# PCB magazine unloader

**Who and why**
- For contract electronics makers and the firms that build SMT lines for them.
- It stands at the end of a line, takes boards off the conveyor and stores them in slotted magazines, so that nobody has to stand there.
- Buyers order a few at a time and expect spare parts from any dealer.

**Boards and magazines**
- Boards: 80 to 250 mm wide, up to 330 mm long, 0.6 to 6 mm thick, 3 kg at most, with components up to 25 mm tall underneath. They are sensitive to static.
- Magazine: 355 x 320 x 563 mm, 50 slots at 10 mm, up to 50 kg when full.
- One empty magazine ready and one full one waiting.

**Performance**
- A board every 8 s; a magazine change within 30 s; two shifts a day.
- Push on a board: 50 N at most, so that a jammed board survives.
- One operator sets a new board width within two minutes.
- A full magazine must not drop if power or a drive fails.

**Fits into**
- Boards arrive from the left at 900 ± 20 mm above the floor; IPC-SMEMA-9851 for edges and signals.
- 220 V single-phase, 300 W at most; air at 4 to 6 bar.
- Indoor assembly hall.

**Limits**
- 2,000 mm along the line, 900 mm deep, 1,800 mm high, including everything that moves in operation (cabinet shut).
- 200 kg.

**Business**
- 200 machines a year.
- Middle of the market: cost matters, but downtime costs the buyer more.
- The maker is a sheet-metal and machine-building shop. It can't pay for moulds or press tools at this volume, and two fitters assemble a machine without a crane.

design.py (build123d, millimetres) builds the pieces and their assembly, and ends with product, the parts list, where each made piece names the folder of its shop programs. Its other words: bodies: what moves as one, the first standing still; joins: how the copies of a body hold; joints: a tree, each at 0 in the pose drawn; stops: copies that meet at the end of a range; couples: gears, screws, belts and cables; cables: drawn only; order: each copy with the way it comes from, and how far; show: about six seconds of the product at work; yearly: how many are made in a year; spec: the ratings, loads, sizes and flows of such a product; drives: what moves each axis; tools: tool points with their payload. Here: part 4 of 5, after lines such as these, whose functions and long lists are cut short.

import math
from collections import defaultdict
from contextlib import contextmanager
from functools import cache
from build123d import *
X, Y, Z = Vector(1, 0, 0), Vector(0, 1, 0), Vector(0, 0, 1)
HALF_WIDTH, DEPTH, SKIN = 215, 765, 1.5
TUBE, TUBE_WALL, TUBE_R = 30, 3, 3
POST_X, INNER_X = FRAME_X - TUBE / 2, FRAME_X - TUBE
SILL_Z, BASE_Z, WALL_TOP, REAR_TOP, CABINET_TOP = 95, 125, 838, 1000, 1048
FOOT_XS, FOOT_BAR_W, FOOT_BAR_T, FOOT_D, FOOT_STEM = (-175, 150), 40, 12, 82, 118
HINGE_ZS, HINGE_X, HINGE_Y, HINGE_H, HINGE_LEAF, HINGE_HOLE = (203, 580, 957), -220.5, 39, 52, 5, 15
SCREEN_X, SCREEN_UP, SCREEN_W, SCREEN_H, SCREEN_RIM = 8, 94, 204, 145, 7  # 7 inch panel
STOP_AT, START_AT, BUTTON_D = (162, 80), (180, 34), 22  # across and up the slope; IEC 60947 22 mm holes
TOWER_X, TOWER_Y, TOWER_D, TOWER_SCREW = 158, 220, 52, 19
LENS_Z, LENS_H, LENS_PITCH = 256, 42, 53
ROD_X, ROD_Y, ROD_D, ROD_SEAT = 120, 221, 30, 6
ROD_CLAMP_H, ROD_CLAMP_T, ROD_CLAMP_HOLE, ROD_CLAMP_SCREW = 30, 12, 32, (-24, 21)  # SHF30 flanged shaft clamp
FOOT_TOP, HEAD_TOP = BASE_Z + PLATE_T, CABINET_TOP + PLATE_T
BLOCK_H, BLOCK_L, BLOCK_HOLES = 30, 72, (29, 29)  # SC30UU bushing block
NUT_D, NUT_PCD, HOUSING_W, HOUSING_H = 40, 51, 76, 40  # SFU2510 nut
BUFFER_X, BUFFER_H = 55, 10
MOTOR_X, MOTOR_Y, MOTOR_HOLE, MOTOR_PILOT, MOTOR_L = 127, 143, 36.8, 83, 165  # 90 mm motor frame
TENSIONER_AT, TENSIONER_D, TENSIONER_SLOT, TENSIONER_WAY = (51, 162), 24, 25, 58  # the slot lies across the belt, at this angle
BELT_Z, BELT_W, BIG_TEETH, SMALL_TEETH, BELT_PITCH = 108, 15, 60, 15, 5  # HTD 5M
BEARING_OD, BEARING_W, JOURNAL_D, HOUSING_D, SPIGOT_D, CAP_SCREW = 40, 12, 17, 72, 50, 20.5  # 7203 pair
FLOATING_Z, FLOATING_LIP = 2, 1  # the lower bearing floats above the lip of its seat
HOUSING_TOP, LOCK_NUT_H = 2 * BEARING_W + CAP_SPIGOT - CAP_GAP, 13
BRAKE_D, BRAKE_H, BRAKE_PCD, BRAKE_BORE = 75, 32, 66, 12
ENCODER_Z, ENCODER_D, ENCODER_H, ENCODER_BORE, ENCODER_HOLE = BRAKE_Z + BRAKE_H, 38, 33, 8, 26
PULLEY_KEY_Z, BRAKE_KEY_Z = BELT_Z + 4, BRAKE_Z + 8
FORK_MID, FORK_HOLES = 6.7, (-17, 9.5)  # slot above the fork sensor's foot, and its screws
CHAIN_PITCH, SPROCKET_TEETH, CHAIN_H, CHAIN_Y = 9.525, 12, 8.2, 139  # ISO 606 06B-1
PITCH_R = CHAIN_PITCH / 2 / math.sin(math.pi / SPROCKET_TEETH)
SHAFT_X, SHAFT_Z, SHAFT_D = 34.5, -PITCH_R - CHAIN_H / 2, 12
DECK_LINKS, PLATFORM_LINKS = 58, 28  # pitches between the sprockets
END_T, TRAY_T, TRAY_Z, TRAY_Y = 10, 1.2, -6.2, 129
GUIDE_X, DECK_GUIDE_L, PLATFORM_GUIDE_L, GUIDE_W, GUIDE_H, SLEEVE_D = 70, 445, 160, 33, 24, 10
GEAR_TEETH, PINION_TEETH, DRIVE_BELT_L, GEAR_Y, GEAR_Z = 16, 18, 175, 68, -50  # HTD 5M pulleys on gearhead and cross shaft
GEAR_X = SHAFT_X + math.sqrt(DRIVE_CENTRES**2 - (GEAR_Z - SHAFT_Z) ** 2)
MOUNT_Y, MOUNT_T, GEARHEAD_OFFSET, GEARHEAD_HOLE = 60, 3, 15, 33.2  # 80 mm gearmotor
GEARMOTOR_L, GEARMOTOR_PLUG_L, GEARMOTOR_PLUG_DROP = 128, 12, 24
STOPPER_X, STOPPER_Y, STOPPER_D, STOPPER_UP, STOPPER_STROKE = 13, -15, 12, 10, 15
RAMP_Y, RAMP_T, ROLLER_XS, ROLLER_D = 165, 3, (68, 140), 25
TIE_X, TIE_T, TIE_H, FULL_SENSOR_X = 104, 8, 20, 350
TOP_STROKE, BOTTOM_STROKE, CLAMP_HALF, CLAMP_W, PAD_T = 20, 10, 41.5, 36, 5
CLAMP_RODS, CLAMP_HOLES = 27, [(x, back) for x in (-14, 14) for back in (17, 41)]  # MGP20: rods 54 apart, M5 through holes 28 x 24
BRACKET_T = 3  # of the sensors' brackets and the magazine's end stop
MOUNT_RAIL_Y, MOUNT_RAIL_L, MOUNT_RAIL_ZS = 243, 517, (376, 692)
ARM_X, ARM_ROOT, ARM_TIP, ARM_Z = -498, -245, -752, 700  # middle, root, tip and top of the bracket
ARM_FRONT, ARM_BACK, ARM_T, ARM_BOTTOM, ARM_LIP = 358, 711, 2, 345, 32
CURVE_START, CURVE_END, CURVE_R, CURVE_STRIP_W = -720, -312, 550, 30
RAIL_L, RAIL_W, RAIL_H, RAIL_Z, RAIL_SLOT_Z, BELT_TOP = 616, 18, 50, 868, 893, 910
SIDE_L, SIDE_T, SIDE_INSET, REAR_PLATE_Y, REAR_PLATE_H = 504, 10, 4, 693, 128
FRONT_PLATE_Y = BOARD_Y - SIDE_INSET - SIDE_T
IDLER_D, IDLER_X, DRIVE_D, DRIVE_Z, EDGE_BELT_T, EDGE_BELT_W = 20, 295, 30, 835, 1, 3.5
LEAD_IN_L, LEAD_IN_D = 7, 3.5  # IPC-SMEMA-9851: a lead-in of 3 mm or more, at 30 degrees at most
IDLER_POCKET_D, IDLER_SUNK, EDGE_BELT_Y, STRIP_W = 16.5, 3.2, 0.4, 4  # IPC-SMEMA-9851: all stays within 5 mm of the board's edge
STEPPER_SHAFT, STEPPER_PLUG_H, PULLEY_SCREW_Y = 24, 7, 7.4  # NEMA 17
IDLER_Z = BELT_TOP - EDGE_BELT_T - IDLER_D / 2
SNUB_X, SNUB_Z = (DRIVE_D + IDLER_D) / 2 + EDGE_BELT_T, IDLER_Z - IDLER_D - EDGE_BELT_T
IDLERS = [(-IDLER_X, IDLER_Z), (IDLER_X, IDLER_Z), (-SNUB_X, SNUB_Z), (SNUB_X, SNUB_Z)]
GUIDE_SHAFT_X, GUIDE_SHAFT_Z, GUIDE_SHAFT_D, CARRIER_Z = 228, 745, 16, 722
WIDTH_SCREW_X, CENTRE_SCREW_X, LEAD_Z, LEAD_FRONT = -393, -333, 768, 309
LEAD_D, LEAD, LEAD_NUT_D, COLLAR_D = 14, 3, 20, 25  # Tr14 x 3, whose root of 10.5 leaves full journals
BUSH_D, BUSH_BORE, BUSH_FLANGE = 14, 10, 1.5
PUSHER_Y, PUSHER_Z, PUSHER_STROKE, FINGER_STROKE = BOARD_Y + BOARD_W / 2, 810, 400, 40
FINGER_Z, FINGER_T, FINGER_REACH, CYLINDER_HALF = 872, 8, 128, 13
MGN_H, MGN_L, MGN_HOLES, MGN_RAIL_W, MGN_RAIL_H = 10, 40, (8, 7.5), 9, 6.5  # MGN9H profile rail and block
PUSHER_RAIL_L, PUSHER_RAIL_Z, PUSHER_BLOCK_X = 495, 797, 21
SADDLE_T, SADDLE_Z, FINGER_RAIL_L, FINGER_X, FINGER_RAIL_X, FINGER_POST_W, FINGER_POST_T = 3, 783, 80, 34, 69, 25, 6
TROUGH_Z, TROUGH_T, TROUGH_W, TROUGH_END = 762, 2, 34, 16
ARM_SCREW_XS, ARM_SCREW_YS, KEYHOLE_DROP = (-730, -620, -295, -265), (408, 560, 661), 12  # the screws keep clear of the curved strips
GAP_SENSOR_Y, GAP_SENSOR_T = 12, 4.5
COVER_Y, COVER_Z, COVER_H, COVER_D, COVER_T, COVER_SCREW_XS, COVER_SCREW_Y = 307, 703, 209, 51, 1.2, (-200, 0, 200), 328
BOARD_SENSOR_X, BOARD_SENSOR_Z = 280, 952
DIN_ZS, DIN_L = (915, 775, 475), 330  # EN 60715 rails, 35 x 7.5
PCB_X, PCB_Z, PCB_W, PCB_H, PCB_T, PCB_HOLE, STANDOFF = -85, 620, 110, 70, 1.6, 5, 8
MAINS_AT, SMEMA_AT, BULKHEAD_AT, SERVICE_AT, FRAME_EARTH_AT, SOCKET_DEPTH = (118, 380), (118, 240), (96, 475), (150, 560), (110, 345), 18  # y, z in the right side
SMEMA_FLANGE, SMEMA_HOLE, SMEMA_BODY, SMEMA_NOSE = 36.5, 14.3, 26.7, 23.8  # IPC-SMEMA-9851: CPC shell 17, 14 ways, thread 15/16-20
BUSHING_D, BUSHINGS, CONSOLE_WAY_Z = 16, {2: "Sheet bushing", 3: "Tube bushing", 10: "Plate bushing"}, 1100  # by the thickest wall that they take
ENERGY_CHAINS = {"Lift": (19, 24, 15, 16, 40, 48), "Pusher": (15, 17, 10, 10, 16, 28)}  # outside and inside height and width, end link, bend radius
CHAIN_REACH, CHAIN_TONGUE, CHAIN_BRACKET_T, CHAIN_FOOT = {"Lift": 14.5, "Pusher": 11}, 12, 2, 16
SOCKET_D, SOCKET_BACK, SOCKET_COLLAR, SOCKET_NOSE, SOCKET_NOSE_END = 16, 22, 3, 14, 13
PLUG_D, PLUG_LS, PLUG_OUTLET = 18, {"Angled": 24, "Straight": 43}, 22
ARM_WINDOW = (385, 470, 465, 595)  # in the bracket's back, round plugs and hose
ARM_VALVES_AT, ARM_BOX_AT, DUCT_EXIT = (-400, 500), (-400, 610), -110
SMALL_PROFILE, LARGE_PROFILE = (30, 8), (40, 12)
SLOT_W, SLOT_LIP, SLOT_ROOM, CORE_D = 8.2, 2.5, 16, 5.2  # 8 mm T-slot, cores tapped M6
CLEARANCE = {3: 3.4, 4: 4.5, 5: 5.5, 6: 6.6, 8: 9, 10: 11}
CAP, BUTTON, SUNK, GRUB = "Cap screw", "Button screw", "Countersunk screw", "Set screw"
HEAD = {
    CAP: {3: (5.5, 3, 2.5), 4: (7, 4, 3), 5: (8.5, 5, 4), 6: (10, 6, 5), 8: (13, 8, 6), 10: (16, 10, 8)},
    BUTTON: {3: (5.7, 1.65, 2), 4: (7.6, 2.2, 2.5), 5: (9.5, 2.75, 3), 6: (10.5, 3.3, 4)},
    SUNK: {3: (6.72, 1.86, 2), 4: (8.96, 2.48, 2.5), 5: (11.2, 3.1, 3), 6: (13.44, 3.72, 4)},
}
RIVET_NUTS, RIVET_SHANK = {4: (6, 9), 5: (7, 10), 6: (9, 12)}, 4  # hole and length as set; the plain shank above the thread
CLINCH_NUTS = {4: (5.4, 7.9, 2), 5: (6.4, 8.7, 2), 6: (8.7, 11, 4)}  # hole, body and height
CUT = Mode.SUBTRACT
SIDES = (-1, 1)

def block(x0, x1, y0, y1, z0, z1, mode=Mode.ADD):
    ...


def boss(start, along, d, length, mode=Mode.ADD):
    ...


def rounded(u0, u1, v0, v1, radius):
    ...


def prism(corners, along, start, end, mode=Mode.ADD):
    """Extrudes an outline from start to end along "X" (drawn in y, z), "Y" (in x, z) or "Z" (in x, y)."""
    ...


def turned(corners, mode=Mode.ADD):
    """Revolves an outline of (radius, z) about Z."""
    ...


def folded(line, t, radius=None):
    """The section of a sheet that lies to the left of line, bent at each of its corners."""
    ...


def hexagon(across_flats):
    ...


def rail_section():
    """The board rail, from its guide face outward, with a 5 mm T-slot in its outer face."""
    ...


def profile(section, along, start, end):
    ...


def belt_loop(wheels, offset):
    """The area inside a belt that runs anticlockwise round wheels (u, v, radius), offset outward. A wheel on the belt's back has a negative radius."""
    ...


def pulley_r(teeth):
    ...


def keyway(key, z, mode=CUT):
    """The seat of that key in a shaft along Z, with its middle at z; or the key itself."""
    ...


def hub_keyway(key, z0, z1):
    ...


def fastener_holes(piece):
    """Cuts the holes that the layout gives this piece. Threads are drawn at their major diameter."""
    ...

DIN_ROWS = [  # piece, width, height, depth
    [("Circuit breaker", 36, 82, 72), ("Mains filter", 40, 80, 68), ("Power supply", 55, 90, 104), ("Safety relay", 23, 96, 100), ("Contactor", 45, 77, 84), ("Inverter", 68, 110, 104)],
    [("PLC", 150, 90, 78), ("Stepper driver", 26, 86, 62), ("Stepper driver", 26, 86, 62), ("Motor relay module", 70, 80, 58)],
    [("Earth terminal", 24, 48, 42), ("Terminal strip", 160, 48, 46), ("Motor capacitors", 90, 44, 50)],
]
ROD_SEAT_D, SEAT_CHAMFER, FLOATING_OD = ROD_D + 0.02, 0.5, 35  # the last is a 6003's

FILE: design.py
def make_ramp_bracket():
    length = ROLLER_XS[-1] + 10
    with BuildPart() as part:
        prism(folded([(length, RAMP_Y), (0, RAMP_Y), (0, -RAMP_Y), (length, -RAMP_Y)], RAMP_T), "Z", -78, -3)
        prism([(-1, -78), (8, -78), (length, -20, 5), (length, -3, 5), (-1, -3)], "Y", -RAMP_Y, RAMP_Y, Mode.INTERSECT)
        fastener_holes("Ramp bracket")
    return part.part


def make_ramp_tie():
    with BuildPart() as part:
        block(-TIE_T / 2, TIE_T / 2, RAMP_T - RAMP_Y, RAMP_Y - RAMP_T, -TIE_H / 2, TIE_H / 2)
        fastener_holes("Ramp tie")
    return part.part


# ---------------------------------------------------------------------------------------------- infeed arm


def cheek_outline(top):
    """The side of the infeed bracket up to this height, from the bracket's root and top."""
    tip, low = ARM_TIP - ARM_ROOT, ARM_BOTTOM - ARM_Z
    start, end = (CURVE_START - ARM_ROOT, -ARM_LIP), (CURVE_END - ARM_ROOT, low)
    with BuildSketch(mode=Mode.PRIVATE) as sketch:
        with BuildLine():
            RadiusArc(start, end, CURVE_R)
            Polyline(end, (0, low), (0, top), (tip, top), (tip, -ARM_LIP), start)
        make_face()
    return sketch.sketch

def make_infeed_bracket():
    """Top, front cheek and lip in one blank."""
    width, tip = ARM_BACK - ARM_FRONT, ARM_TIP - ARM_ROOT
    with BuildPart() as part:
        prism(folded([(width, 0), (0, 0), (0, -ARM_LIP)], ARM_T), "X", tip + 3 * ARM_T, 0)
        prism(cheek_outline(-3 * ARM_T), "Y", 0, ARM_T)
        prism(folded([(tip + 12, 0), (tip, 0), (tip, -ARM_LIP)], ARM_T), "Y", 2.5 * ARM_T, width - 2.5 * ARM_T)
        fastener_holes("Infeed bracket")
    return part.part


def make_bracket_cheek():
    with BuildPart() as part:
        prism(cheek_outline(-ARM_T), "Y", 0, ARM_T)  # welded on, as a second fold would meet the brake's ram
    return part.part


def make_bracket_back():
    """It is hung on two screws by its keyholes, so that nobody holds the arm while it is screwed on."""
    y0, z0, hook_z = ARM_FRONT + ARM_T, ARM_BOTTOM, MOUNT_RAIL_ZS[1] - SMALL_PROFILE[0] / 2
    left, right, low, high = ARM_WINDOW
    with BuildPart() as part:
        prism(folded([(CURVE_END - ARM_ROOT + 2, 0), (0, 0), (0, ARM_Z - ARM_BOTTOM - 2 * ARM_T)], 3), "Y", 0, ARM_BACK - ARM_FRONT - 2 * ARM_T)
        prism(rounded(left - y0, right - y0, low - z0, high - z0, 10), "X", -3, 0, CUT)
        with BuildSketch(Plane.YZ):
            for y in ARM_SCREW_YS[::2]:
                with Locations((y - y0, hook_z - z0 - KEYHOLE_DROP / 2)):
                    SlotCenterToCenter(KEYHOLE_DROP, CLEARANCE[6], rotation=90)
                with Locations((y - y0, hook_z - z0 - KEYHOLE_DROP)):
                    Circle(6)
        extrude(amount=-3, mode=CUT)
        fastener_holes("Bracket back")
    return part.part


STRIP_FROM, STRIP_SWEEP = 25, 41  # degrees above the arc's middle


def make_curved_strip():
    with BuildPart() as part:
        with BuildSketch(Plane.XY.rotated((0, -STRIP_FROM, 0))):
            with Locations((CURVE_R, 0)):
                Rectangle(ARM_T, CURVE_STRIP_W, align=Align.MIN)
        revolve(axis=Axis((0, 0, 0), -Y), revolution_arc=STRIP_SWEEP)
    return part.part


def make_front_side_plate():
    with BuildPart() as part:
        block(-SIDE_L / 2, SIDE_L / 2, 0, SIDE_T, 0, RAIL_Z - ARM_Z)
        prism(rounded(-195, -50, 30, 135, 12), "Y", 0, SIDE_T, CUT)
        fastener_holes("Front side plate")
    return part.part


def make_rear_side_plate():
    half, top = SIDE_L / 2, REAR_PLATE_H
    with BuildPart() as part:
        prism([(-half, 0), (half, 0), (half, top), (70, top), (70, 35, 6), (38 - half, 35, 6), (38 - half, top), (-half, top)], "Y", 0, SIDE_T)
        fastener_holes("Rear side plate")
    return part.part


def make_rail_carrier():
    with BuildPart() as part:
        block(-SIDE_L / 2, SIDE_L / 2, 0, SIDE_T, 0, RAIL_Z - CARRIER_Z)
        prism(rounded(-195, -50, 20, 113, 12), "Y", 0, SIDE_T, CUT)
        fastener_holes("Rail carrier")
    return part.part


def make_pusher_carrier():
    with BuildPart() as part:
        block(-SIDE_L / 2, SIDE_L / 2, 0, SIDE_T, 0, PUSHER_Z - CARRIER_Z)
        prism(rounded(-195, 60, 14, 38, 10), "Y", 0, SIDE_T, CUT)
        fastener_holes("Pusher carrier")
    return part.part


def make_chain_trough():
    with BuildPart() as part:
        prism(folded([(0, SADDLE_Z - 2 - TROUGH_Z), (0, -TROUGH_T), (TROUGH_W, -TROUGH_T)], TROUGH_T), "X", -SIDE_L / 2, TROUGH_END)
        fastener_holes("Chain trough")
    return part.part


def make_pusher_saddle():
    with BuildPart() as part:
        prism(rounded(-PUSHER_BLOCK_X - MGN_L / 2, FINGER_RAIL_X + 10, 0, FINGER_RAIL_L, 3), "Y", 0, SADDLE_T)
        fastener_holes("Pusher saddle")
    return part.part


def make_finger_post():
    with BuildPart() as part:
        block(-FINGER_POST_W / 2, FINGER_POST_W / 2, 0, FINGER_POST_T, 0, FINGER_Z - SADDLE_Z)
        fastener_holes("Finger post")
    return part.part


GUIDE_SHAFT_L = REAR_PLATE_Y + SIDE_T - FRONT_PLATE_Y


def make_guide_shaft():
    with BuildPart() as part:
        boss((0, 0, 0), Z, GUIDE_SHAFT_D, GUIDE_SHAFT_L)
        chamfer(part.edges().filter_by(GeomType.CIRCLE), 0.5)
    return part.part


BUSH_SEAT_D, BUSH_RUN_D, BUSH_FLANGE_D = BUSH_D + 0.04, BUSH_BORE + 0.06, 18


def make_lead_screw_bush():
    r, bore = BUSH_SEAT_D / 2, BUSH_RUN_D / 2
    with BuildPart() as part:
        turned([(bore, -SIDE_T), (r - 0.4, -SIDE_T), (r, 0.4 - SIDE_T), (r, 0), (BUSH_FLANGE_D / 2, 0), (BUSH_FLANGE_D / 2, BUSH_FLANGE), (bore, BUSH_FLANGE)])
    return part.part


def make_board_rail():
    """Both ends are bevelled as a lead-in for the board, and the idlers' hubs are sunk into the guide face."""
    half = RAIL_L / 2
    with BuildPart() as part:
        profile(rail_section(), "X", -half, half)
        for side in SIDES:
            prism([(side * (half - LEAD_IN_L), 0), (side * half, -LEAD_IN_D), (side * half, 0)][::side], "Z", 0, RAIL_H, CUT)
        for x, z in IDLERS:
            boss((x, 0, z - RAIL_Z), -Y, IDLER_POCKET_D, IDLER_SUNK, CUT)
        fastener_holes("Board rail")
    return part.part


STRIP_L, STRIP_H = 2 * IDLER_X - IDLER_D - 6, 12


def make_belt_strip():
    with BuildPart() as part:
        block(-STRIP_L / 2, STRIP_L / 2, 0, STRIP_W, -STRIP_H, 0)
        fastener_holes("Belt strip")
    return part.part


def make_rail_end_cap():
    with BuildPart() as part:
        prism(rounded(-RAIL_W, -LEAD_IN_D, 0, RAIL_H, 1), "X", -1.5, 1.5)
        fastener_holes("Rail end cap")
    return part.part


def make_gap_sensor_bracket():
    middle, reach = BOARD_SENSOR_Z - RAIL_Z, GAP_SENSOR_Y + 6
    with BuildPart() as part:
        prism([(-RAIL_W, 0), (-LEAD_IN_D, 0), (-LEAD_IN_D, middle - 10, 3), (reach, middle - 10), (reach, middle + 12), (-RAIL_W, middle + 12, 6)], "X", 0, SKIN)
        fastener_holes("Gap sensor bracket")
    return part.part


IDLER_BORE, IDLER_SHOULDER_D, IDLER_HUB_D, IDLER_FLANGE_D = 12.99, 11.5, 15.6, 21.6  # seat of a 624
IDLER_FACES = (0.3 - IDLER_SUNK, 0.8 - IDLER_SUNK, 0.3, 4, 4.8)  # back, shoulder, start and end of the tread, front


def make_belt_idler():
    back, shoulder, start, tread, end = IDLER_FACES
    bore, lip, hub, r, flange = (d / 2 for d in (IDLER_BORE, IDLER_SHOULDER_D, IDLER_HUB_D, IDLER_D, IDLER_FLANGE_D))
    with BuildPart() as part:
        turned([(bore, shoulder), (lip, shoulder), (lip, back), (hub, back), (hub, start), (r, start), (r, tread), (flange, tread), (flange, end), (bore + 0.3, end), (bore, end - 0.3)])
    return part.part


PULLEY_BORE, PULLEY_FLANGE_D, PULLEY_HUB_D, PULLEY_FACES = 5.02, 32, 14, (-2, 4, 4.8, 10)


def make_belt_pulley():
    start, tread, flange, end = PULLEY_FACES
    with BuildPart() as part:
        turned([(PULLEY_BORE / 2, start), (DRIVE_D / 2, start), (DRIVE_D / 2, tread), (PULLEY_FLANGE_D / 2, tread), (PULLEY_FLANGE_D / 2, flange), (PULLEY_HUB_D / 2, flange), (PULLEY_HUB_D / 2, end), (PULLEY_BORE / 2, end)])
        fastener_holes("Belt pulley")
    return part.part


FINGER_OUTLINE = [(10, 8), (60, 8, 12), (85, -10, 12), (FINGER_REACH, -10), (FINGER_REACH, 10), (100, 10, 12), (82, 26), (10, 26)]
FINGER_NOSE = 10


def make_pusher_finger():
    with BuildPart() as part:
        prism(FINGER_OUTLINE, "Z", -FINGER_T, FINGER_T)
        block(-30, FINGER_REACH - FINGER_NOSE, -30, 30, -FINGER_T, 0, CUT)
        fastener_holes("Pusher finger")
    return part.part


def make_infeed_cover():
    half, t = SIDE_L / 2, COVER_T
    with BuildPart() as part:
        prism(folded([(COVER_D, COVER_H), (0, COVER_H), (0, 0), (COVER_D, 0)], t), "X", 3 - half, half - 3)
        prism(folded([(half - 10, 0), (half, 0), (half, COVER_D - 3)], t), "Z", 3, COVER_H - 3)
        prism(folded([(-half, COVER_D - 3), (-half, 0), (10 - half, 0)], t), "Z", 3, COVER_H - 3)
        fastener_holes("Infeed cover")
    return part.part


def make_rear_cover():
    half = SIDE_L / 2 + COVER_T
    with BuildPart() as part:
        prism(folded([(half, -2), (half, 40), (-half, 40), (-half, -2)], COVER_T), "Z", -90, 0)
        fastener_holes("Rear cover")
    return part.part


def make_cover_lug():
    top = COVER_Z + COVER_H - COVER_T - RAIL_SLOT_Z
    with BuildPart() as part:
        prism(folded([(0, -12), (0, top), (-44, top)], 2), "X", -12, 12)
        fastener_holes("Cover lug")
    return part.part


def make_sensor_bracket():
    middle = BOARD_SENSOR_Z - RAIL_SLOT_Z
    with BuildPart() as part:
        prism(folded([(-17, 38), (-17, -BRACKET_T), (11, -BRACKET_T)], BRACKET_T), "Z", middle - 18, middle + 18)
        block(-10, 11, -BRACKET_T, 0, -12, middle)
        fastener_holes("Sensor bracket")
    return part.part


# ---------------------------------------------------------------------------------------------- bought parts: standard parts


@cache
def make_screw(kind, d, length):
    with BuildPart() as part:
        r = d / 2
        tip = [(0, -length), (r - 0.1 * d, -length), (r, 0.1 * d - length)]
        if kind == GRUB:
            turned(tip + [(r, 0), (0, 0)])
            prism(hexagon(r), "Z", -0.55 * d, 0, CUT)
        else:
            head, high, key = HEAD[kind][d]
            crown = {
                CAP: [(r, 0), (head / 2, 0), (head / 2, 0.9 * high), (0.45 * head, high), (0, high)],
                BUTTON: [(r, 0), (head / 2, 0), (head / 2, 0.15 * high), (0.42 * head, 0.55 * high), (0.24 * head, high), (0, high)],
                SUNK: [(r, -high), (head / 2, 0), (0, 0)],
            }[kind]
            turned(tip + crown)
            prism(hexagon(key), "Z", crown[-1][1] - 0.55 * high, crown[-1][1], CUT)
    return part.part


def ring(bore, outside, start, end):
    with BuildPart() as part:
        turned([(bore / 2, start), (outside / 2, start), (outside / 2, end), (bore / 2, end)])
    return part.part


def hexagon_nut(d, across_flats, height):
    with BuildPart() as part:
        prism(hexagon(across_flats), "Z", 0, height)
        boss((0, 0, 0), Z, d, height, CUT)
    return part.part


def make_nut_m3():
    return hexagon_nut(3, 5.5, 2.4)


def make_nut_m4():
    return hexagon_nut(4, 7, 3.2)


def make_nut_m8():
    return hexagon_nut(8, 13, 6.8)


def make_foot_lock_nut():
    return hexagon_nut(12, 18, 6)


def make_washer_m4():
    return ring(4.3, 9, 0, 0.8)


def make_washer_m6():
    return ring(6.4, 12, 0, 1.6)


def make_washer_m8():
    return ring(8.4, 16, 0, 1.6)


def make_board_standoff():
    return ring(3, 4.2, 0, STANDOFF)


def make_guide_sleeve():
    return ring(6.4, SLEEVE_D, 0, GUIDE_W)


def parallel_key(key):
    with BuildPart() as part:
        keyway(key, 0, Mode.ADD)
    return part.part


def make_motor_key():
    return parallel_key("Motor key")


def make_screw_key():
    return parallel_key("Screw key")


def make_brake_key():
    return parallel_key("Brake key")


def clinch_nut(d):
    shank, body, height = CLINCH_NUTS[d]
    with BuildPart() as part:
        turned([(d / 2, -0.9), (shank / 2, -0.9), (shank / 2, 0), (body / 2, 0), (body / 2, height), (d / 2, height)])
    return part.part


def make_clinch_nut_m4():
    return clinch_nut(4)


def make_clinch_nut_m5():
    return clinch_nut(5)


def make_clinch_nut_m6():
    return clinch_nut(6)


def rivet_nut(d):
    body, length = RIVET_NUTS[d]
    r, mouth = body / 2, d / 2 + 0.3
    with BuildPart() as part:
        turned([(d / 2, -length), (r, -length), (r, -0.5), (r + 0.5, 0), (mouth, 0), (mouth, -RIVET_SHANK), (d / 2, -RIVET_SHANK)])
    return part.part


def make_rivet_nut_m4():
    return rivet_nut(4)


def make_rivet_nut_m5():
    return rivet_nut(5)


def make_rivet_nut_m6():
    return rivet_nut(6)


def clinch_stud(length):
    with BuildPart() as part:
        boss((0, 0, 0), Z, 4, length)
    return part.part


def make_earth_stud():
    return clinch_stud(12)


def make_upright_stud():
    return clinch_stud(22)


def make_t_nut_m6():
    with BuildPart() as part:
        prism([(-7.5, 0), (-3.9, 0), (-3.9, -2.2), (3.9, -2.2), (3.9, 0), (7.5, 0), (7.5, 2.9), (-7.5, 2.9)], "X", -8, 8)
        boss((0, 0, -2.2), Z, 6, 5.1, CUT)
    return part.part


def end_cap(cell):
    with BuildPart() as part:
        prism(rounded(-cell, cell, -cell / 2, cell / 2, 2), "Z", 0, 3)
        for side in SIDES:
            boss((side * cell / 2, 0, 0), -Z, CORE_D - 0.05, 8)  # the pegs' crush ribs are left off
    return part.part


def make_small_end_cap():
    return end_cap(SMALL_PROFILE[0])


def make_large_end_cap():
    return end_cap(LARGE_PROFILE[0])


def make_floating_bearing_inner_ring():
    return ring(JOURNAL_D, 22.8, 0, 10)


def make_floating_bearing_outer_ring():
    return ring(23, FLOATING_OD, 0, 10)


def make_fixed_bearing_inner_ring():
    return ring(JOURNAL_D, 28, 0, BEARING_W)


def make_fixed_bearing_outer_ring():
    return ring(28.2, BEARING_OD, 0, BEARING_W)


def make_idler_bearing_inner_ring():
    return ring(4, 6.9, 0, 5)


def make_idler_bearing_outer_ring():
    """The outer ring of a 624-2Z, with its two sunk shields."""
    with BuildPart() as part:
        turned([(3.55, 0.3), (5.6, 0.3), (5.6, 0), (6.5, 0), (6.5, 5), (5.6, 5), (5.6, 4.7), (3.55, 4.7)])
    return part.part


def make_bearing_lock_nut():
    with BuildPart() as part:
        turned([(JOURNAL_D / 2, 0), (12, 0), (14, 1.5), (14, LOCK_NUT_H), (JOURNAL_D / 2, LOCK_NUT_H)])
        with PolarLocations(14, 4):
            Box(4, 4, 2 * LOCK_NUT_H, mode=CUT)
    return part.part


def make_set_collar():
    with BuildPart() as part:
        turned([(LEAD_D / 2, 0), (COLLAR_D / 2, 0), (COLLAR_D / 2, 10), (LEAD_D / 2, 10)])
        fastener_holes("Set collar")
    return part.part


def make_levelling_foot():
    r = FOOT_D / 2
    with BuildPart() as part:
        with BuildSketch(Plane.XZ):
            with BuildLine():
                ThreePointArc((r, 6), (r - 12, 22), (11, 29))
                Polyline((11, 29), (6, 29), (6, FOOT_STEM), (0, FOOT_STEM), (0, 4), (r, 4), (r, 6))
            make_face()
        revolve(axis=Axis.Z)
        prism(hexagon(19), "Z", 29, 39)
    return part.part


def make_foot_pad():
    with BuildPart() as part:
        boss((0, 0, 0), Z, FOOT_D - 4, 4)
    return part.part


def make_rubber_buffer():
    with BuildPart() as part:
        turned([(0, -10), (3, -10), (3, 0), (10, 0), (10, BUFFER_H, 2), (0, BUFFER_H)])
    return part.part


# ---------------------------------------------------------------------------------------------- bought parts: drives and guides

SCREW_LOW, SCREW_THREAD, SCREW_TOP = BELT_Z - 10 - BASE_Z, HEAD_TOP + 2 * BEARING_W - BASE_Z, ENCODER_Z + 27 - BASE_Z


def make_ball_screw():
    """Keyed below for the pulley; above the bearings it has the lock nut's thread, the brake's keyed seat and the encoder's."""
    seat, r, brake, encoder = HEAD_TOP - BASE_Z, JOURNAL_D / 2, BRAKE_BORE / 2, ENCODER_BORE / 2
    thread_end, brake_end = SCREW_THREAD + LOCK_NUT_H + 1, ENCODER_Z + 1 - BASE_Z
    with BuildPart() as part:
        turned([(0, SCREW_LOW), (r - 0.5, SCREW_LOW), (r, SCREW_LOW + 0.5), (r, FLOATING_Z + 10), (11, FLOATING_Z + 10), (11, 25), (12.5, 27), (12.5, seat - 22), (11, seat - 20), (11, seat), (r, seat),
                (r, thread_end - 1), (r - 1, thread_end), (brake, thread_end), (brake, brake_end - 0.5), (brake - 0.5, brake_end), (encoder, brake_end), (encoder, SCREW_TOP - 0.5), (encoder - 0.5, SCREW_TOP), (0, SCREW_TOP)])
        block(-r, 0.5 - r, -r, r, SCREW_LOW, SCREW_LOW + 12, CUT)
        keyway("Screw key", PULLEY_KEY_Z - BASE_Z)
        keyway("Brake key", BRAKE_KEY_Z - BASE_Z)
    return part.part


def make_lift_brake():
    with BuildPart() as part:
        turned([(10.1, 0), (BRAKE_D / 2, 0), (BRAKE_D / 2, BRAKE_H), (10.1, BRAKE_H), (10.1, 10.2), (26.2, 10.2), (26.2, 4.8), (10.1, 4.8)])
        fastener_holes("Lift brake")
    return part.part


def make_lift_brake_disc():
    with BuildPart() as part:
        turned([(BRAKE_BORE / 2, 1), (10, 1), (10, 5), (26, 5), (26, 10), (10, 10), (10, 15), (BRAKE_BORE / 2, 15)])
        hub_keyway("Brake key", 1, 15)
    return part.part


def make_lift_encoder():
    """Its spring tether keeps the body from turning."""
    r = ENCODER_D / 2
    with BuildPart() as part:
        turned([(5.55, 11), (r, 11), (r, ENCODER_H, 2), (0, ENCODER_H), (0, 30.1), (5.55, 30.1), (5.55, 20.1), (8.1, 20.1), (8.1, 14.9), (5.55, 14.9)])
        for side in SIDES:
            block(side * (r - 2), side * (r - 1), -5, 5, 0, 12)
            block(side * (r - 2), side * (ENCODER_HOLE + 4), -5, 5, 0, 1)
        fastener_holes("Lift encoder")
    return part.part


def make_lift_encoder_hub():
    with BuildPart() as part:
        turned([(ENCODER_BORE / 2, 2), (8, 2), (8, 10), (5.5, 10), (5.5, 15), (8, 15), (8, 20), (5.5, 20), (5.5, 30), (ENCODER_BORE / 2, 30)])
        fastener_holes("Lift encoder hub")
    return part.part


def make_rod_clamp():
    y, _ = ROD_CLAMP_SCREW
    with BuildPart() as part:
        prism(belt_loop([(-ROD_CLAMP_HOLE, 0, 8), (0, -0.1, 23), (ROD_CLAMP_HOLE, 0, 8), (0, 0.1, 23)], 0), "Z", 0, ROD_CLAMP_T)
        boss((0, 0, 0), Z, 46, ROD_CLAMP_H)
        block(-10, 10, y - 6, 0, 0, ROD_CLAMP_H)
        for side in SIDES:
            block(side * 10, side * 23, y - 6, y + 6, ROD_CLAMP_T, ROD_CLAMP_H, CUT)
        boss((0, 0, 0), Z, ROD_D, ROD_CLAMP_H, CUT)
        block(-1, 1, y - 6, 0, 0, ROD_CLAMP_H, CUT)
        fastener_holes("Rod clamp")
    return part.part


def make_ball_nut():
    with BuildPart() as part:
        turned([(12.55, -12), (31, -12), (31, 0), (NUT_D / 2, 0), (NUT_D / 2, 72), (NUT_D / 2 - 1, 73), (12.55, 73)])
        block(-40, 40, -24, 24, -12, 73, Mode.INTERSECT)
        fastener_holes("Ball nut")
    return part.part


def make_bushing_block():
    with BuildPart() as part:
        prism([(-39, BLOCK_H), (-39, -19), (-24, -19), (-14, -29.5), (14, -29.5), (24, -19), (39, -19), (39, BLOCK_H)], "Z", -BLOCK_L / 2, BLOCK_L / 2)
        boss((0, 0, -BLOCK_L / 2), Z, ROD_D + 0.04, BLOCK_L, CUT)
        fastener_holes("Bushing block")
    return part.part


def make_flanged_bushing():
    with BuildPart() as part:
        prism(rounded(-18.5, 18.5, -18.5, 18.5, 5), "Z", 0, 6)
        boss((0, 0, 0), -Z, 28, 31)
        boss((0, 0, 6), -Z, GUIDE_SHAFT_D + 0.04, 37, CUT)
        fastener_holes("Flanged bushing")
    return part.part


def make_lead_screw():
    """Its front journal reaches the cover, with a hexagon socket for the crank."""
    start = FRONT_PLATE_Y + SIDE_T + BUSH_FLANGE + 0.15 - LEAD_FRONT
    end, length, r = REAR_PLATE_Y - BUSH_FLANGE - 0.15 - LEAD_FRONT, REAR_PLATE_Y + SIDE_T - LEAD_FRONT, BUSH_BORE / 2
    with BuildPart() as part:
        turned([(0, 0), (r - 0.5, 0), (r, 0.5), (r, start), (LEAD_D / 2, start), (LEAD_D / 2, end), (r, end), (r, length - 0.5), (r - 0.5, length), (0, length)])
        prism(hexagon(6), "Z", 0, 10, CUT)
    return part.part


def make_lead_nut():
    with BuildPart() as part:
        turned([(LEAD_D / 2 + 0.05, -20), (LEAD_NUT_D / 2, -20), (LEAD_NUT_D / 2, 0), (21, 0), (21, 5), (LEAD_D / 2 + 0.05, 5)])
        fastener_holes("Lead nut")
    return part.part


def mgn_section(play=0):
    half, top = MGN_RAIL_W / 2 + play, MGN_RAIL_H + play
    side = [(half, 0), (half, 3.5), (half - 0.8, 4.5), (half, 5.5), (half, top)]
    return side + [(-y, z) for y, z in side[::-1]]


def mgn_rail(piece, length):
    with BuildPart() as part:
        prism(mgn_section(), "X", -length / 2, length / 2)
        fastener_holes(piece)
    return part.part


def mgn_block(piece):
    with BuildPart() as part:
        block(-MGN_L / 2, MGN_L / 2, -10, 10, 2, MGN_H)
        prism(mgn_section(0.03), "X", -MGN_L / 2, MGN_L / 2, CUT)
        fastener_holes(piece)
    return part.part


def make_pusher_rail():
    return mgn_rail("Pusher rail", PUSHER_RAIL_L)


def make_pusher_block():
    return mgn_block("Pusher block")


def make_finger_rail():
    return mgn_rail("Finger rail", FINGER_RAIL_L)


def make_finger_block():
    return mgn_block("Finger block")


def rotor_room(d, length):
    """Cuts the room for a motor's shaft and its inner collar."""
    turned([(0, 5), (d / 2 + 0.05, 5), (d / 2 + 0.05, -7.9), (d / 2 + 2.1, -7.9), (d / 2 + 2.1, -length - 0.1), (0, -length - 0.1)], CUT)


def motor_shaft(d, out, length):
    turned([(0, out), (d / 2 - 0.4, out), (d / 2, out - 0.4), (d / 2, -8), (d / 2 + 2, -8), (d / 2 + 2, -length), (0, -length)])


def make_lift_motor():
    with BuildPart() as part:
        prism(rounded(-45, 45, -45, 45, 6), "Z", 0, 10)
        turned([(0, -2), (MOTOR_PILOT / 2, -2), (MOTOR_PILOT / 2, 0), (44, 0), (44, 125), (45, 125), (45, MOTOR_L, 8), (0, MOTOR_L)])
        block(-68, -40, -28, 28, 45, 110)
        boss((0, 0, -3), Z, 12.1, 11, CUT)
        boss((0, 0, 7.9), Z, 50.2, 92.2, CUT)
        fastener_holes("Lift motor")
    return part.part


def make_lift_motor_rotor():
    with BuildPart() as part:
        turned([(0, -37), (5.5, -37), (6, -36.5), (6, 8), (25, 8), (25, 100), (0, 100)])
        block(-6, 6, 5.5, 6, -37, -12, CUT)
        keyway("Motor key", PULLEY_KEY_Z - FOOT_TOP)
    return part.part


def toothed_pulley(piece, teeth, bore, hub, flange=None, top=None, key=None):
    r, hub_end = pulley_r(teeth), 10
    with BuildPart() as part:
        with BuildSketch(Plane.XY.offset(-0.5)):
            Circle(r)
            with PolarLocations(r - 0.6, teeth):
                Circle(1.55, mode=CUT)
        extrude(amount=BELT_W + 1)
        boss((0, 0, -0.5), -Z, hub, hub_end - 0.5)
        if flange:
            boss((0, 0, -0.5), -Z, flange, 1)
            boss((0, 0, BELT_W + 0.5), Z, *(top or (flange, 1)))
        boss((0, 0, -hub_end), Z, bore, 40, CUT)
        if key:
            hub_keyway(key, -hub_end, 30)
        if top:  # the keyway opens through the thin spacing collar
            block(0, top[0], -3, 3, BELT_W + 0.5, 30, CUT)
        fastener_holes(piece)
    return part.part


def make_motor_pulley():
    return toothed_pulley("Motor pulley", SMALL_TEETH, 12, 22, 28, key="Motor key")


def make_screw_pulley():
    return toothed_pulley("Screw pulley", BIG_TEETH, JOURNAL_D, 36, 100, (22, BASE_Z + FLOATING_Z - BELT_Z - BELT_W - 0.5), "Screw key")


def make_gearhead_pulley():
    return toothed_pulley("Gearhead pulley", GEAR_TEETH, 10, 20, 30)


def make_cross_shaft_pulley():
    return toothed_pulley("Cross shaft pulley", PINION_TEETH, SHAFT_D, 22)


def make_tension_roller_stud():
    with BuildPart() as part:
        turned([(0, -19), (5, -19), (5, -16), (8, -16), (8, -4), (5, -4), (5, -1), (8, -1), (8, 0), (4, 0), (4, 23), (0, 23)])
        prism(hexagon(4), "Z", 19, 23, CUT)
    return part.part


def make_tension_roller():
    r = TENSIONER_D / 2
    with BuildPart() as part:
        turned([(5.05, -19.2), (r, -19.2), (r, -1.2), (5.05, -1.2), (5.05, -3.9), (8.05, -3.9), (8.05, -16.1), (5.05, -16.1)])
    return part.part


def band(wheels, inside, outside, along, start, end):
    prism(belt_loop(wheels, outside), along, start, end)
    prism(belt_loop(wheels, inside), along, start, end, CUT)


BELT_BACK = 1.7  # the belts' teeth are left off


def make_lift_belt():
    roller = (TENSIONER_AT[0], TENSIONER_AT[1] - ROD_Y, -TENSIONER_D / 2 - BELT_BACK)
    with BuildPart() as part:
        band([(0, 0, pulley_r(BIG_TEETH)), roller, (MOTOR_X, MOTOR_Y - ROD_Y, pulley_r(SMALL_TEETH))], 0, BELT_BACK, "Z", 0, BELT_W)
    return part.part


def make_drive_belt():
    with BuildPart() as part:
        band([(0, 0, pulley_r(PINION_TEETH)), (GEAR_X - SHAFT_X, GEAR_Z - SHAFT_Z, pulley_r(GEAR_TEETH))], 0, BELT_BACK, "Y", 0, BELT_W)
    return part.part


def make_edge_belt():
    snub, end = (SNUB_Z - DRIVE_Z, -IDLER_D / 2 - EDGE_BELT_T), (IDLER_Z - DRIVE_Z, IDLER_D / 2)
    with BuildPart() as part:
        band([(0, 0, DRIVE_D / 2), (SNUB_X, *snub), (IDLER_X, *end), (-IDLER_X, *end), (-SNUB_X, *snub)], 0, EDGE_BELT_T, "Y", 0, EDGE_BELT_W)
    return part.part


def roller_chain(links):
    length, turn = links * CHAIN_PITCH, 2 * math.pi / SPROCKET_TEETH
    rollers = [(k * CHAIN_PITCH, side * PITCH_R) for k in range(links + 1) for side in SIDES]
    rollers += [(x + side * PITCH_R * math.sin(k * turn), PITCH_R * math.cos(k * turn)) for side, x in zip(SIDES, (0, length)) for k in range(1, SPROCKET_TEETH // 2)]
    with BuildPart() as part:
        for y in (-5.5, 2.9):
            band([(0, 0, PITCH_R), (length, 0, PITCH_R)], -CHAIN_H / 2, CHAIN_H / 2, "Y", y, y + 2.6)
        add(Compound([Solid.make_cylinder(6.35 / 2, 5.8, Plane((x, -2.9, z), z_dir=Y)) for x, z in rollers]))
    return part.part


def make_deck_chain():
    return roller_chain(DECK_LINKS)


def make_platform_chain():
    return roller_chain(PLATFORM_LINKS)


def sprocket_teeth():
    with BuildSketch(mode=Mode.PRIVATE) as sketch:
        Circle(PITCH_R + 1.6)
        with PolarLocations(PITCH_R, SPROCKET_TEETH):
            Circle(3.2, mode=CUT)
            Polygon((-1.2, -2.9), (3, -4.9), (3, 4.9), (-1.2, 2.9), align=None, mode=CUT)
    return sketch.sketch


def make_drive_sprocket():
    with BuildPart() as part:
        prism(sprocket_teeth(), "Z", -2.65, 2.65)
        boss((0, 0, 0), Z, 24, 16)
        boss((0, 0, -3), Z, SHAFT_D, 20, CUT)
        fastener_holes("Drive sprocket")
    return part.part


def make_idler_sprocket():
    with BuildPart() as part:
        prism(sprocket_teeth(), "Z", -2.65, 2.65)
        boss((0, 0, -3.8), Z, 26, 7.6)
        turned([(0, -4), (7.6, -4), (7.6, -2.1), (9.1, -2.1), (9.1, 2.1), (7.6, 2.1), (7.6, 4), (0, 4)], CUT)
    return part.part


def make_idler_sprocket_bearing():
    with BuildPart() as part:
        turned([(5, -4), (7.5, -4), (7.5, -2), (9, -2), (9, 2), (7.5, 2), (7.5, 4), (5, 4)])
    return part.part


def make_flange_bearing():
    with BuildPart() as part:
        prism(belt_loop([(-24, 0, 7.5), (0, -0.1, 18), (24, 0, 7.5), (0, 0.1, 18)], 0), "Z", 0, 6)
        boss((0, 0, 0), Z, 34, 11)
        turned([(0, 0), (9.1, 0), (9.1, 2.9), (12.1, 2.9), (12.1, 9.1), (9.1, 9.1), (9.1, 11), (0, 11)], CUT)
        fastener_holes("Flange bearing")
    return part.part


def make_flange_bearing_insert():
    with BuildPart() as part:
        turned([(SHAFT_D / 2, 1.5), (9, 1.5), (9, 3), (12, 3), (12, 9), (9, 9), (9, 16.5), (SHAFT_D / 2, 16.5)])
        fastener_holes("Flange bearing insert")
    return part.part


def make_conveyor_gearmotor():
    with BuildPart() as part:
        prism(rounded(GEARHEAD_OFFSET - 40, GEARHEAD_OFFSET + 40, -40, 40, 5), "Z", -51, 0)
        boss((GEARHEAD_OFFSET, 0, -51), -Z, 78, GEARMOTOR_L - 51)
        boss((GEARHEAD_OFFSET, GEARMOTOR_PLUG_DROP, -GEARMOTOR_L), -Z, PLUG_D, GEARMOTOR_PLUG_L)  # socket with the lead's plug
        rotor_room(10, 24)
        fastener_holes("Conveyor gearmotor")
    return part.part


def make_gearmotor_shaft():
    with BuildPart() as part:
        motor_shaft(10, 32, 24)
        block(-5, 5, 4.5, 5, 10, 32, CUT)
    return part.part


def make_belt_stepper():
    with BuildPart() as part:
        block(-21, 21, -21, 21, -40, 0)
        chamfer(part.edges().filter_by(Axis.Z), 3)
        boss((0, 0, 0), Z, 22, 2)
        block(-8, 8, 21, 21 + STEPPER_PLUG_H, -38, -28)  # socket with the lead's plug
        rotor_room(5, 30)
        fastener_holes("Belt stepper")
    return part.part


def make_stepper_rotor():
    with BuildPart() as part:
        motor_shaft(5, STEPPER_SHAFT, 30)
        block(-3, 3, 2, 3, 9, STEPPER_SHAFT, CUT)
    return part.part


def make_roller_spindle():
    length = 2 * (RAMP_Y - RAMP_T)
    with BuildPart() as part:
        turned([(0, 0), (5, 0), (5, 6), (8, 6), (8, length - 6), (5, length - 6), (5, length), (0, length)])
        fastener_holes("Roller spindle")
    return part.part


def make_ramp_roller():
    length, r = 2 * (RAMP_Y - RAMP_T), ROLLER_D / 2
    with BuildPart() as part:
        turned([(5.05, 2), (r, 2, 1), (r, length - 2, 1), (5.05, length - 2), (5.05, length - 5.9), (r - 1.5, length - 5.9), (r - 1.5, 5.9), (5.05, 5.9)])
    return part.part


# ---------------------------------------------------------------------------------------------- bought parts: pneumatics


def guided_cylinder(piece, stroke):
    length = 37 + stroke
    with BuildPart() as part:
        prism(rounded(-CLAMP_HALF, CLAMP_HALF, -CLAMP_W / 2, CLAMP_W / 2, 2), "Z", -length, 0)
        boss((0, 0, 5 - length), Z, 20.1, stroke + 10, CUT)
        boss((0, 0, 0), -Z, 10.1, 25, CUT)
        for side in SIDES:
            boss((side * CLAMP_RODS, 0, 0), -Z, 10.1, length, CUT)
        fastener_holes(piece)
    return part.part


def guided_rod(stroke):
    length = 37 + stroke
    with BuildPart() as part:
        prism(rounded(-40.5, 40.5, -15, 15, 2), "Z", 6, 16)
        boss((0, 0, 5 - length), Z, 20, 10)
        for x in (-CLAMP_RODS, 0, CLAMP_RODS):
            boss((x, 0, 6), -Z, 10, length)
    return part.part


def make_top_clamp_cylinder():
    return guided_cylinder("Top clamp cylinder", TOP_STROKE)


def make_top_clamp_rod():
    return guided_rod(TOP_STROKE)


def make_bottom_clamp_cylinder():
    return guided_cylinder("Bottom clamp cylinder", BOTTOM_STROKE)


def make_bottom_clamp_rod():
    return guided_rod(BOTTOM_STROKE)


def make_stopper_cylinder():
    """With its valve underneath."""
    with BuildPart() as part:
        block(-STOPPER_X, STOPPER_X, -18, 18, -70, -10)
        block(-11, 11, -12, 12, -92, -70)
        boss((0, 0, -35), -Z, 20.1, STOPPER_STROKE + 10, CUT)
        boss((0, 0, -10), -Z, STOPPER_D + 0.1, 25, CUT)
        fastener_holes("Stopper cylinder")
    return part.part


def make_stopper_pin():
    r = STOPPER_D / 2
    with BuildPart() as part:
        turned([(0, -45), (10, -45), (10, -35), (r, -35), (r, STOPPER_UP - 1), (r - 1, STOPPER_UP), (0, STOPPER_UP)])
    return part.part


SLIDER_L = 64


def make_pusher_cylinder():
    half, run = SIDE_L / 2, (PUSHER_STROKE + SLIDER_L) / 2
    with BuildPart() as part:
        block(-half, half, -CYLINDER_HALF, CYLINDER_HALF, 0, 6)
        boss((-run, 0, 21), X, 18, 2 * run)
        for side in SIDES:
            block(side * run, side * half, -CYLINDER_HALF, CYLINDER_HALF, 0, 34)
        fastener_holes("Pusher cylinder")
    return part.part


def make_pusher_slider():
    with BuildPart() as part:
        block(-SLIDER_L / 2, SLIDER_L / 2, -15, 15, 6.1, 36)
        boss((-SLIDER_L / 2, 0, 21), X, 18.1, SLIDER_L, CUT)
        fastener_holes("Pusher slider")
    return part.part


def make_finger_cylinder():
    with BuildPart() as part:
        block(-21, 21, 0, 17, -80, 0)
        for side in SIDES:
            boss((side * 10, 8.5, -62), Z, 10.1, FINGER_STROKE + 8, CUT)
            boss((side * 10, 8.5, 0), -Z, 6.1, 20, CUT)
        fastener_holes("Finger cylinder")
    return part.part


def make_finger_cylinder_rods():
    with BuildPart() as part:
        block(-20.5, 20.5, 0.5, 16.5, 2, 10)
        for side in SIDES:
            boss((side * 10, 8.5, -62), Z, 10, 8)
            boss((side * 10, 8.5, 2), -Z, 6, 60)
        fastener_holes("Finger cylinder rods")
    return part.part


def make_valve_pair():
    with BuildPart() as part:
        block(-35, 35, -21, 21, 0, 16)
        for side in SIDES:
            block(side * 1, side * 19, -28, 25, 16, 43)
            block(side * 2, side * 18, 25, 52, 18, 48)
        fastener_holes("Valve pair")
    return part.part


def make_pusher_regulator():
    with BuildPart() as part:
        prism(rounded(-18, 18, -18, 18, 4), "Z", -42, 0)
        turned([(0, 0), (14, 0), (14, 9), (13.5, 9), (13.5, 26, 3), (0, 26)])
    return part.part


def make_regulator_ring_nut():
    with BuildPart() as part:
        turned([(14, 0), (19.5, 0), (19.5, 7, 2), (14, 7)])
    return part.part


def make_air_service_unit():
    with BuildPart() as part:
        block(-25, 25, -22, 22, 0, 46)
        boss((0, 22, 24), Y, 32, 42)
        boss((0, -22, 24), -Y, 34, 62)
        boss((0, 0, 46), Z, 38, 10)
        boss((-25, 0, 24), -X, 14, 6)
        boss((-31, 0, 24), -X, 9, 18)  # plug for the works' air line
        fastener_holes("Air service unit")
    return part.part


def make_air_bulkhead():
    with BuildPart() as part:
        prism(hexagon(27), "Z", 0, 6)
        boss((0, 0, 0), -Z, BUTTON_D, SOCKET_DEPTH)
        boss((0, 0, 6), Z, 15, 14)
    return part.part


# ---------------------------------------------------------------------------------------------- bought parts: controls and fittings


def make_photo_sensor():
    with BuildPart() as part:
        prism(rounded(-15.5, 15.5, -3, 17, 1.5), "Z", 0, 11)
        boss((15.5, 7, 5.5), -X, 8, 0.6, CUT)
        fastener_holes("Photo sensor")
    return part.part

def make_fork_sensor():
    with BuildPart() as part:
        block(-22, 0, -3.5, 3.5, 0, 2 * FORK_MID)
        block(-21, -13, -13, 13, 0, 3)
        block(-9, 0, -3.5, 3.5, FORK_MID - 2.5, FORK_MID + 2.5, CUT)
        fastener_holes("Fork sensor")
    return part.part


def make_overhang_sensor():
    with BuildPart() as part:
        turned([(0, -2), (5.8, -2), (5.8, 0), (12, 0), (12, 22, 3), (0, 22)])
        prism(rounded(-21, -6, -13, 13, 4), "Z", 0, 3)
        fastener_holes("Overhang sensor")
    return part.part


def make_gap_sensor():
    with BuildPart() as part:
        prism(rounded(-5, 5, -9, 12, 1), "X", 0, GAP_SENSOR_T)
        boss((3, 0, -9), Z, 2.4, 0.5, CUT)
        fastener_holes("Gap sensor")
    return part.part


def make_deck_full_sensor():
    with BuildPart() as part:
        prism(rounded(-10, 50, -10, 10, 3), "Z", 0, 3)
        boss((50, 0, 0), Z, 52, 16)
        fastener_holes("Deck full sensor")
    return part.part


def make_junction_box():
    with BuildPart() as part:
        prism(rounded(-42, 42, -10, 10, 3), "Z", 0, 3)
        prism(rounded(-29, 29, -20, 20, 4), "Z", 0, 28)
        fastener_holes("Junction box")
    return part.part


def make_cable_duct():
    with BuildPart() as part:
        block(-RAIL_L / 2, RAIL_L / 2, -10, 0, -10, 0)
        block(-RAIL_L / 2, RAIL_L / 2, -9, -1, -9, -1, CUT)
        for x in (-BOARD_SENSOR_X - 3, BOARD_SENSOR_X - 14):
            block(x - 12, x + 12, -10, -2, -9, 0, CUT)
        block(DUCT_EXIT - 18, DUCT_EXIT + 18, -9, -1, -10, -5, CUT)
    return part.part


def cable_bushing(wall):
    """Four barbed fingers snap out behind the wall."""
    r, barb, end = BUSHING_D / 2, -wall - 0.1, -wall - 4
    with BuildPart() as part:
        turned([(r - 1.5, end), (r - 0.6, end), (r + 0.4, barb - 0.6), (r + 0.4, barb), (r, barb), (r, 0), (r + 1.5, 0), (r + 1.5, 1.5), (r - 1.5, 1.5)])
        block(-1, 1, -2 * r, 2 * r, end, 0, CUT)
        block(-2 * r, 2 * r, -1, 1, end, 0, CUT)
    return part.part


def make_sheet_bushing():
    return cable_bushing(2)


def make_tube_bushing():
    return cable_bushing(TUBE_WALL)


def make_plate_bushing():
    return cable_bushing(END_T)


def end_link(chain, end):
    height, width, inner_height, inner_width, link, _ = ENERGY_CHAINS[chain]
    wall = (height - inner_height) / 2
    with BuildPart() as part:
        block(0, height, -width / 2, width / 2, -CHAIN_TONGUE - link, -CHAIN_TONGUE)
        block(wall, height - wall, -inner_width / 2, inner_width / 2, -CHAIN_TONGUE - link, -CHAIN_TONGUE, CUT)
        block(0, 2, -width / 2, width / 2, -CHAIN_TONGUE, CHAIN_TONGUE)
        fastener_holes(f"{chain} chain {end} end")
    return part.part


def make_lift_chain_fixed_end():
    return end_link("Lift", "fixed")


def make_lift_chain_moving_end():
    return end_link("Lift", "moving")


def make_pusher_chain_fixed_end():
    return end_link("Pusher", "fixed")


def make_pusher_chain_moving_end():
    return end_link("Pusher", "moving")


SOCKET_KEYS = {"Motor": X, "Signal": Y}  # the two kinds are keyed differently, so that no plug fits the wrong socket


def round_socket(kind):
    r, nose = SOCKET_D / 2, SOCKET_NOSE / 2
    with BuildPart() as part:
        turned([(0, -SOCKET_BACK), (r, -SOCKET_BACK), (r, 0), (r + 2, 0), (r + 2, SOCKET_COLLAR), (nose, SOCKET_COLLAR), (nose, SOCKET_NOSE_END), (0, SOCKET_NOSE_END)])
        boss(SOCKET_KEYS[kind] * 4 + Z * SOCKET_NOSE_END, -Z, 2.2, 6, CUT)
    return part.part


def make_motor_socket():
    return round_socket("Motor")


def make_signal_socket():
    return round_socket("Signal")


def make_socket_nut():
    return hexagon_nut(SOCKET_D, 19, 4)


def round_plug(form, kind):
    r, nose, end = PLUG_D / 2, SOCKET_NOSE / 2, PLUG_LS[form]
    with BuildPart() as part:
        turned([(nose, SOCKET_COLLAR), (r, SOCKET_COLLAR), (r, end, 2), (0, end), (0, SOCKET_NOSE_END), (nose, SOCKET_NOSE_END)])
        if form == "Angled":
            boss((1 - r, 0, HALF_WIDTH - POST_X), -X, 12, PLUG_OUTLET + 1 - r)
        boss(SOCKET_KEYS[kind] * 4 + Z * SOCKET_NOSE_END, -Z, 2, 5)
    return part.part


def make_angled_motor_plug():
    return round_plug("Angled", "Motor")


def make_angled_signal_plug():
    return round_plug("Angled", "Signal")


def make_straight_signal_plug():
    return round_plug("Straight", "Signal")


def make_earth_lug():
    with BuildPart() as part:
        boss((0, 0, 0), Z, 8, 0.8)
        block(-12, 0, -2, 2, 0, 0.8)
        boss((-18, 0, 2.2), X, 4.4, 9)
        boss((0, 0, 0), Z, 4.3, 0.8, CUT)
    return part.part


def make_arm_stop_lever():
    with BuildPart() as part:
        turned([(0, -7), (3, -7), (3, 0), (9, 0), (9, 16), (6, 16), (6, 30, 2), (0, 30)])
        prism([(-4, 3), (-34, 8), (-34, 16), (-4, 15)], "Y", -4, 4)
    return part.part


def make_din_rail():
    half = [(12.5, 1), (12.5, 7.5), (17.5, 7.5), (17.5, 6.5), (13.5, 6.5), (13.5, 0)]
    with BuildPart() as part:
        prism([(-y, z) for y, z in half] + half[::-1], "X", -DIN_L / 2, DIN_L / 2)
        fastener_holes("DIN rail")
    return part.part


def din_device(piece):
    """A housing with a terminal step above and below, and the clip for the rail."""
    width, height, depth = next(sizes for row in DIN_ROWS for name, *sizes in row if name == piece)
    half = [(0, 7.5), (17.5, 7.5), (17.5, 6.5), (16.9, 6.5), (17.7, 3), (height / 2, 3), (height / 2, depth - 14), (height / 2 - 12, depth - 14), (height / 2 - 12, depth)]
    with BuildPart() as part:
        prism(half[1:] + [(-y, z) for y, z in half[:0:-1]], "X", -width / 2, width / 2)
        ways = max(int(width // 9), 1)
        with Locations([((k - (ways - 1) / 2) * 8, side * (height / 2 - 6), depth - 14) for k in range(ways) for side in SIDES]):
            Box(4, 4, 6, mode=CUT)
    return part.part


def make_circuit_breaker():
    return din_device("Circuit breaker")


def make_mains_filter():
    return din_device("Mains filter")


def make_power_supply():
    return din_device("Power supply")


def make_safety_relay():
    return din_device("Safety relay")


def make_contactor():
    return din_device("Contactor")


def make_inverter():
    return din_device("Inverter")


def make_plc():
    return din_device("PLC")


def make_stepper_driver():
    return din_device("Stepper driver")


def make_motor_relay_module():
    return din_device("Motor relay module")


def make_earth_terminal():
    return din_device("Earth terminal")


def make_terminal_strip():
    return din_device("Terminal strip")


def make_motor_capacitors():
    return din_device("Motor capacitors")


def make_mains_socket():
    with BuildPart() as part:
        turned([(0, -SOCKET_DEPTH), (BUTTON_D / 2, -SOCKET_DEPTH), (BUTTON_D / 2, 0), (15, 0), (15, 3), (12, 3), (12, 16), (10, 16), (10, 5), (0, 5)])
    return part.part


def make_smema_socket():
    half, nose = SMEMA_FLANGE / 2, SMEMA_NOSE / 2
    with BuildPart() as part:
        prism(rounded(-half, half, -half, half, 3), "Z", 0, 2.4)
        turned([(0, -SOCKET_DEPTH), (SMEMA_BODY / 2, -SOCKET_DEPTH), (SMEMA_BODY / 2, 0), (nose, 0), (nose, 13), (nose - 2, 13), (nose - 2, 4), (0, 4)])
        fastener_holes("SMEMA socket")
    return part.part


def make_panel_ring_nut():
    return ring(BUTTON_D, 28, 0, 6)


def make_touchscreen():
    with BuildPart() as part:
        prism(rounded(-SCREEN_W / 2, SCREEN_W / 2, -SCREEN_H / 2, SCREEN_H / 2, 4), "Z", 0, 5)
        prism(rounded(SCREEN_RIM - SCREEN_W / 2, SCREEN_W / 2 - SCREEN_RIM, SCREEN_RIM - SCREEN_H / 2, SCREEN_H / 2 - SCREEN_RIM, 2), "Z", -28, 0)
        fastener_holes("Touchscreen")
    return part.part


def make_touchscreen_glass():
    with BuildPart() as part:
        prism(rounded(3 - SCREEN_W / 2, SCREEN_W / 2 - 3, 3 - SCREEN_H / 2, SCREEN_H / 2 - 3, 3), "Z", 5, 6.5)
        block(-77, 77, -43, 47, 6, 6.5, CUT)
    return part.part


def make_screen_clip():
    with BuildPart() as part:
        prism([(-16, -28.5), (3, -28.5), (3, -2), (8, -2), (8, 0), (1, 0), (1, -26.5), (-16, -26.5)], "Y", -30, 30)
        fastener_holes("Screen clip")
    return part.part


def make_stop_legend_plate():
    return ring(BUTTON_D + 0.3, 60, 0, 1)


def make_stop_button():
    with BuildPart() as part:
        turned([(0, -40), (BUTTON_D / 2 - 1, -40), (BUTTON_D / 2 - 1, -16), (BUTTON_D / 2, -16), (BUTTON_D / 2, 1), (15, 1), (15, 10, 2), (11, 10), (11, 17), (0, 17)])
    return part.part


def make_stop_button_head():
    with BuildPart() as part:
        turned([(0, 17), (20, 17, 1), (20, 26, 5), (0, 29)])
    return part.part


def make_start_button():
    with BuildPart() as part:
        turned([(0, -36), (BUTTON_D / 2 - 1, -36), (BUTTON_D / 2 - 1, -16), (BUTTON_D / 2, -16), (BUTTON_D / 2, 0), (15, 0), (15, 3), (11, 6, 3), (0, 7)])
    return part.part


def make_signal_tower():
    """Folding foot, pole, and the lamp's body with the rings between its lenses."""
    r, lenses = TOWER_D / 2, [LENS_Z + k * LENS_PITCH for k in range(3)]
    top = lenses[-1] + LENS_H + 16
    tiers = [corner for z in lenses for corner in [(r, z), (r - 3, z), (r - 3, z + LENS_H), (r, z + LENS_H)]]
    with BuildPart() as part:
        turned([(0, 0), (35, 0), (35, 5, 1), (22, 5), (15, 24), (13, 24), (13, 88), (9, 88), (9, 210), (11, 210), (11, 223), (r, 223, 5), *tiers, (r, top, 3), (0, top)])
        boss((0, -15, 37), Y, 38, 30)
        for side in SIDES:
            boss((0, side * 15, 37), -side * Y, 9, 3, CUT)
        fastener_holes("Signal tower")
    return part.part


def make_tower_lens():
    return ring(TOWER_D - 6, TOWER_D - 0.6, 0, LENS_H)


def make_tower_collar():
    with BuildPart() as part:
        turned([(9, 88), (13, 88), (13, 96), (9, 96)])
        boss((-18, -6, 96), Y, 17, 12)
    return part.part


KNUCKLE_D, KNUCKLE_H = 10, 18


def hinge_leaf(side):
    prism(rounded(*sorted((side * 1.2, side * 28)), -HINGE_H / 2, HINGE_H / 2, 3), "X", -HALF_WIDTH - HINGE_LEAF - HINGE_X, -HALF_WIDTH - HINGE_X)
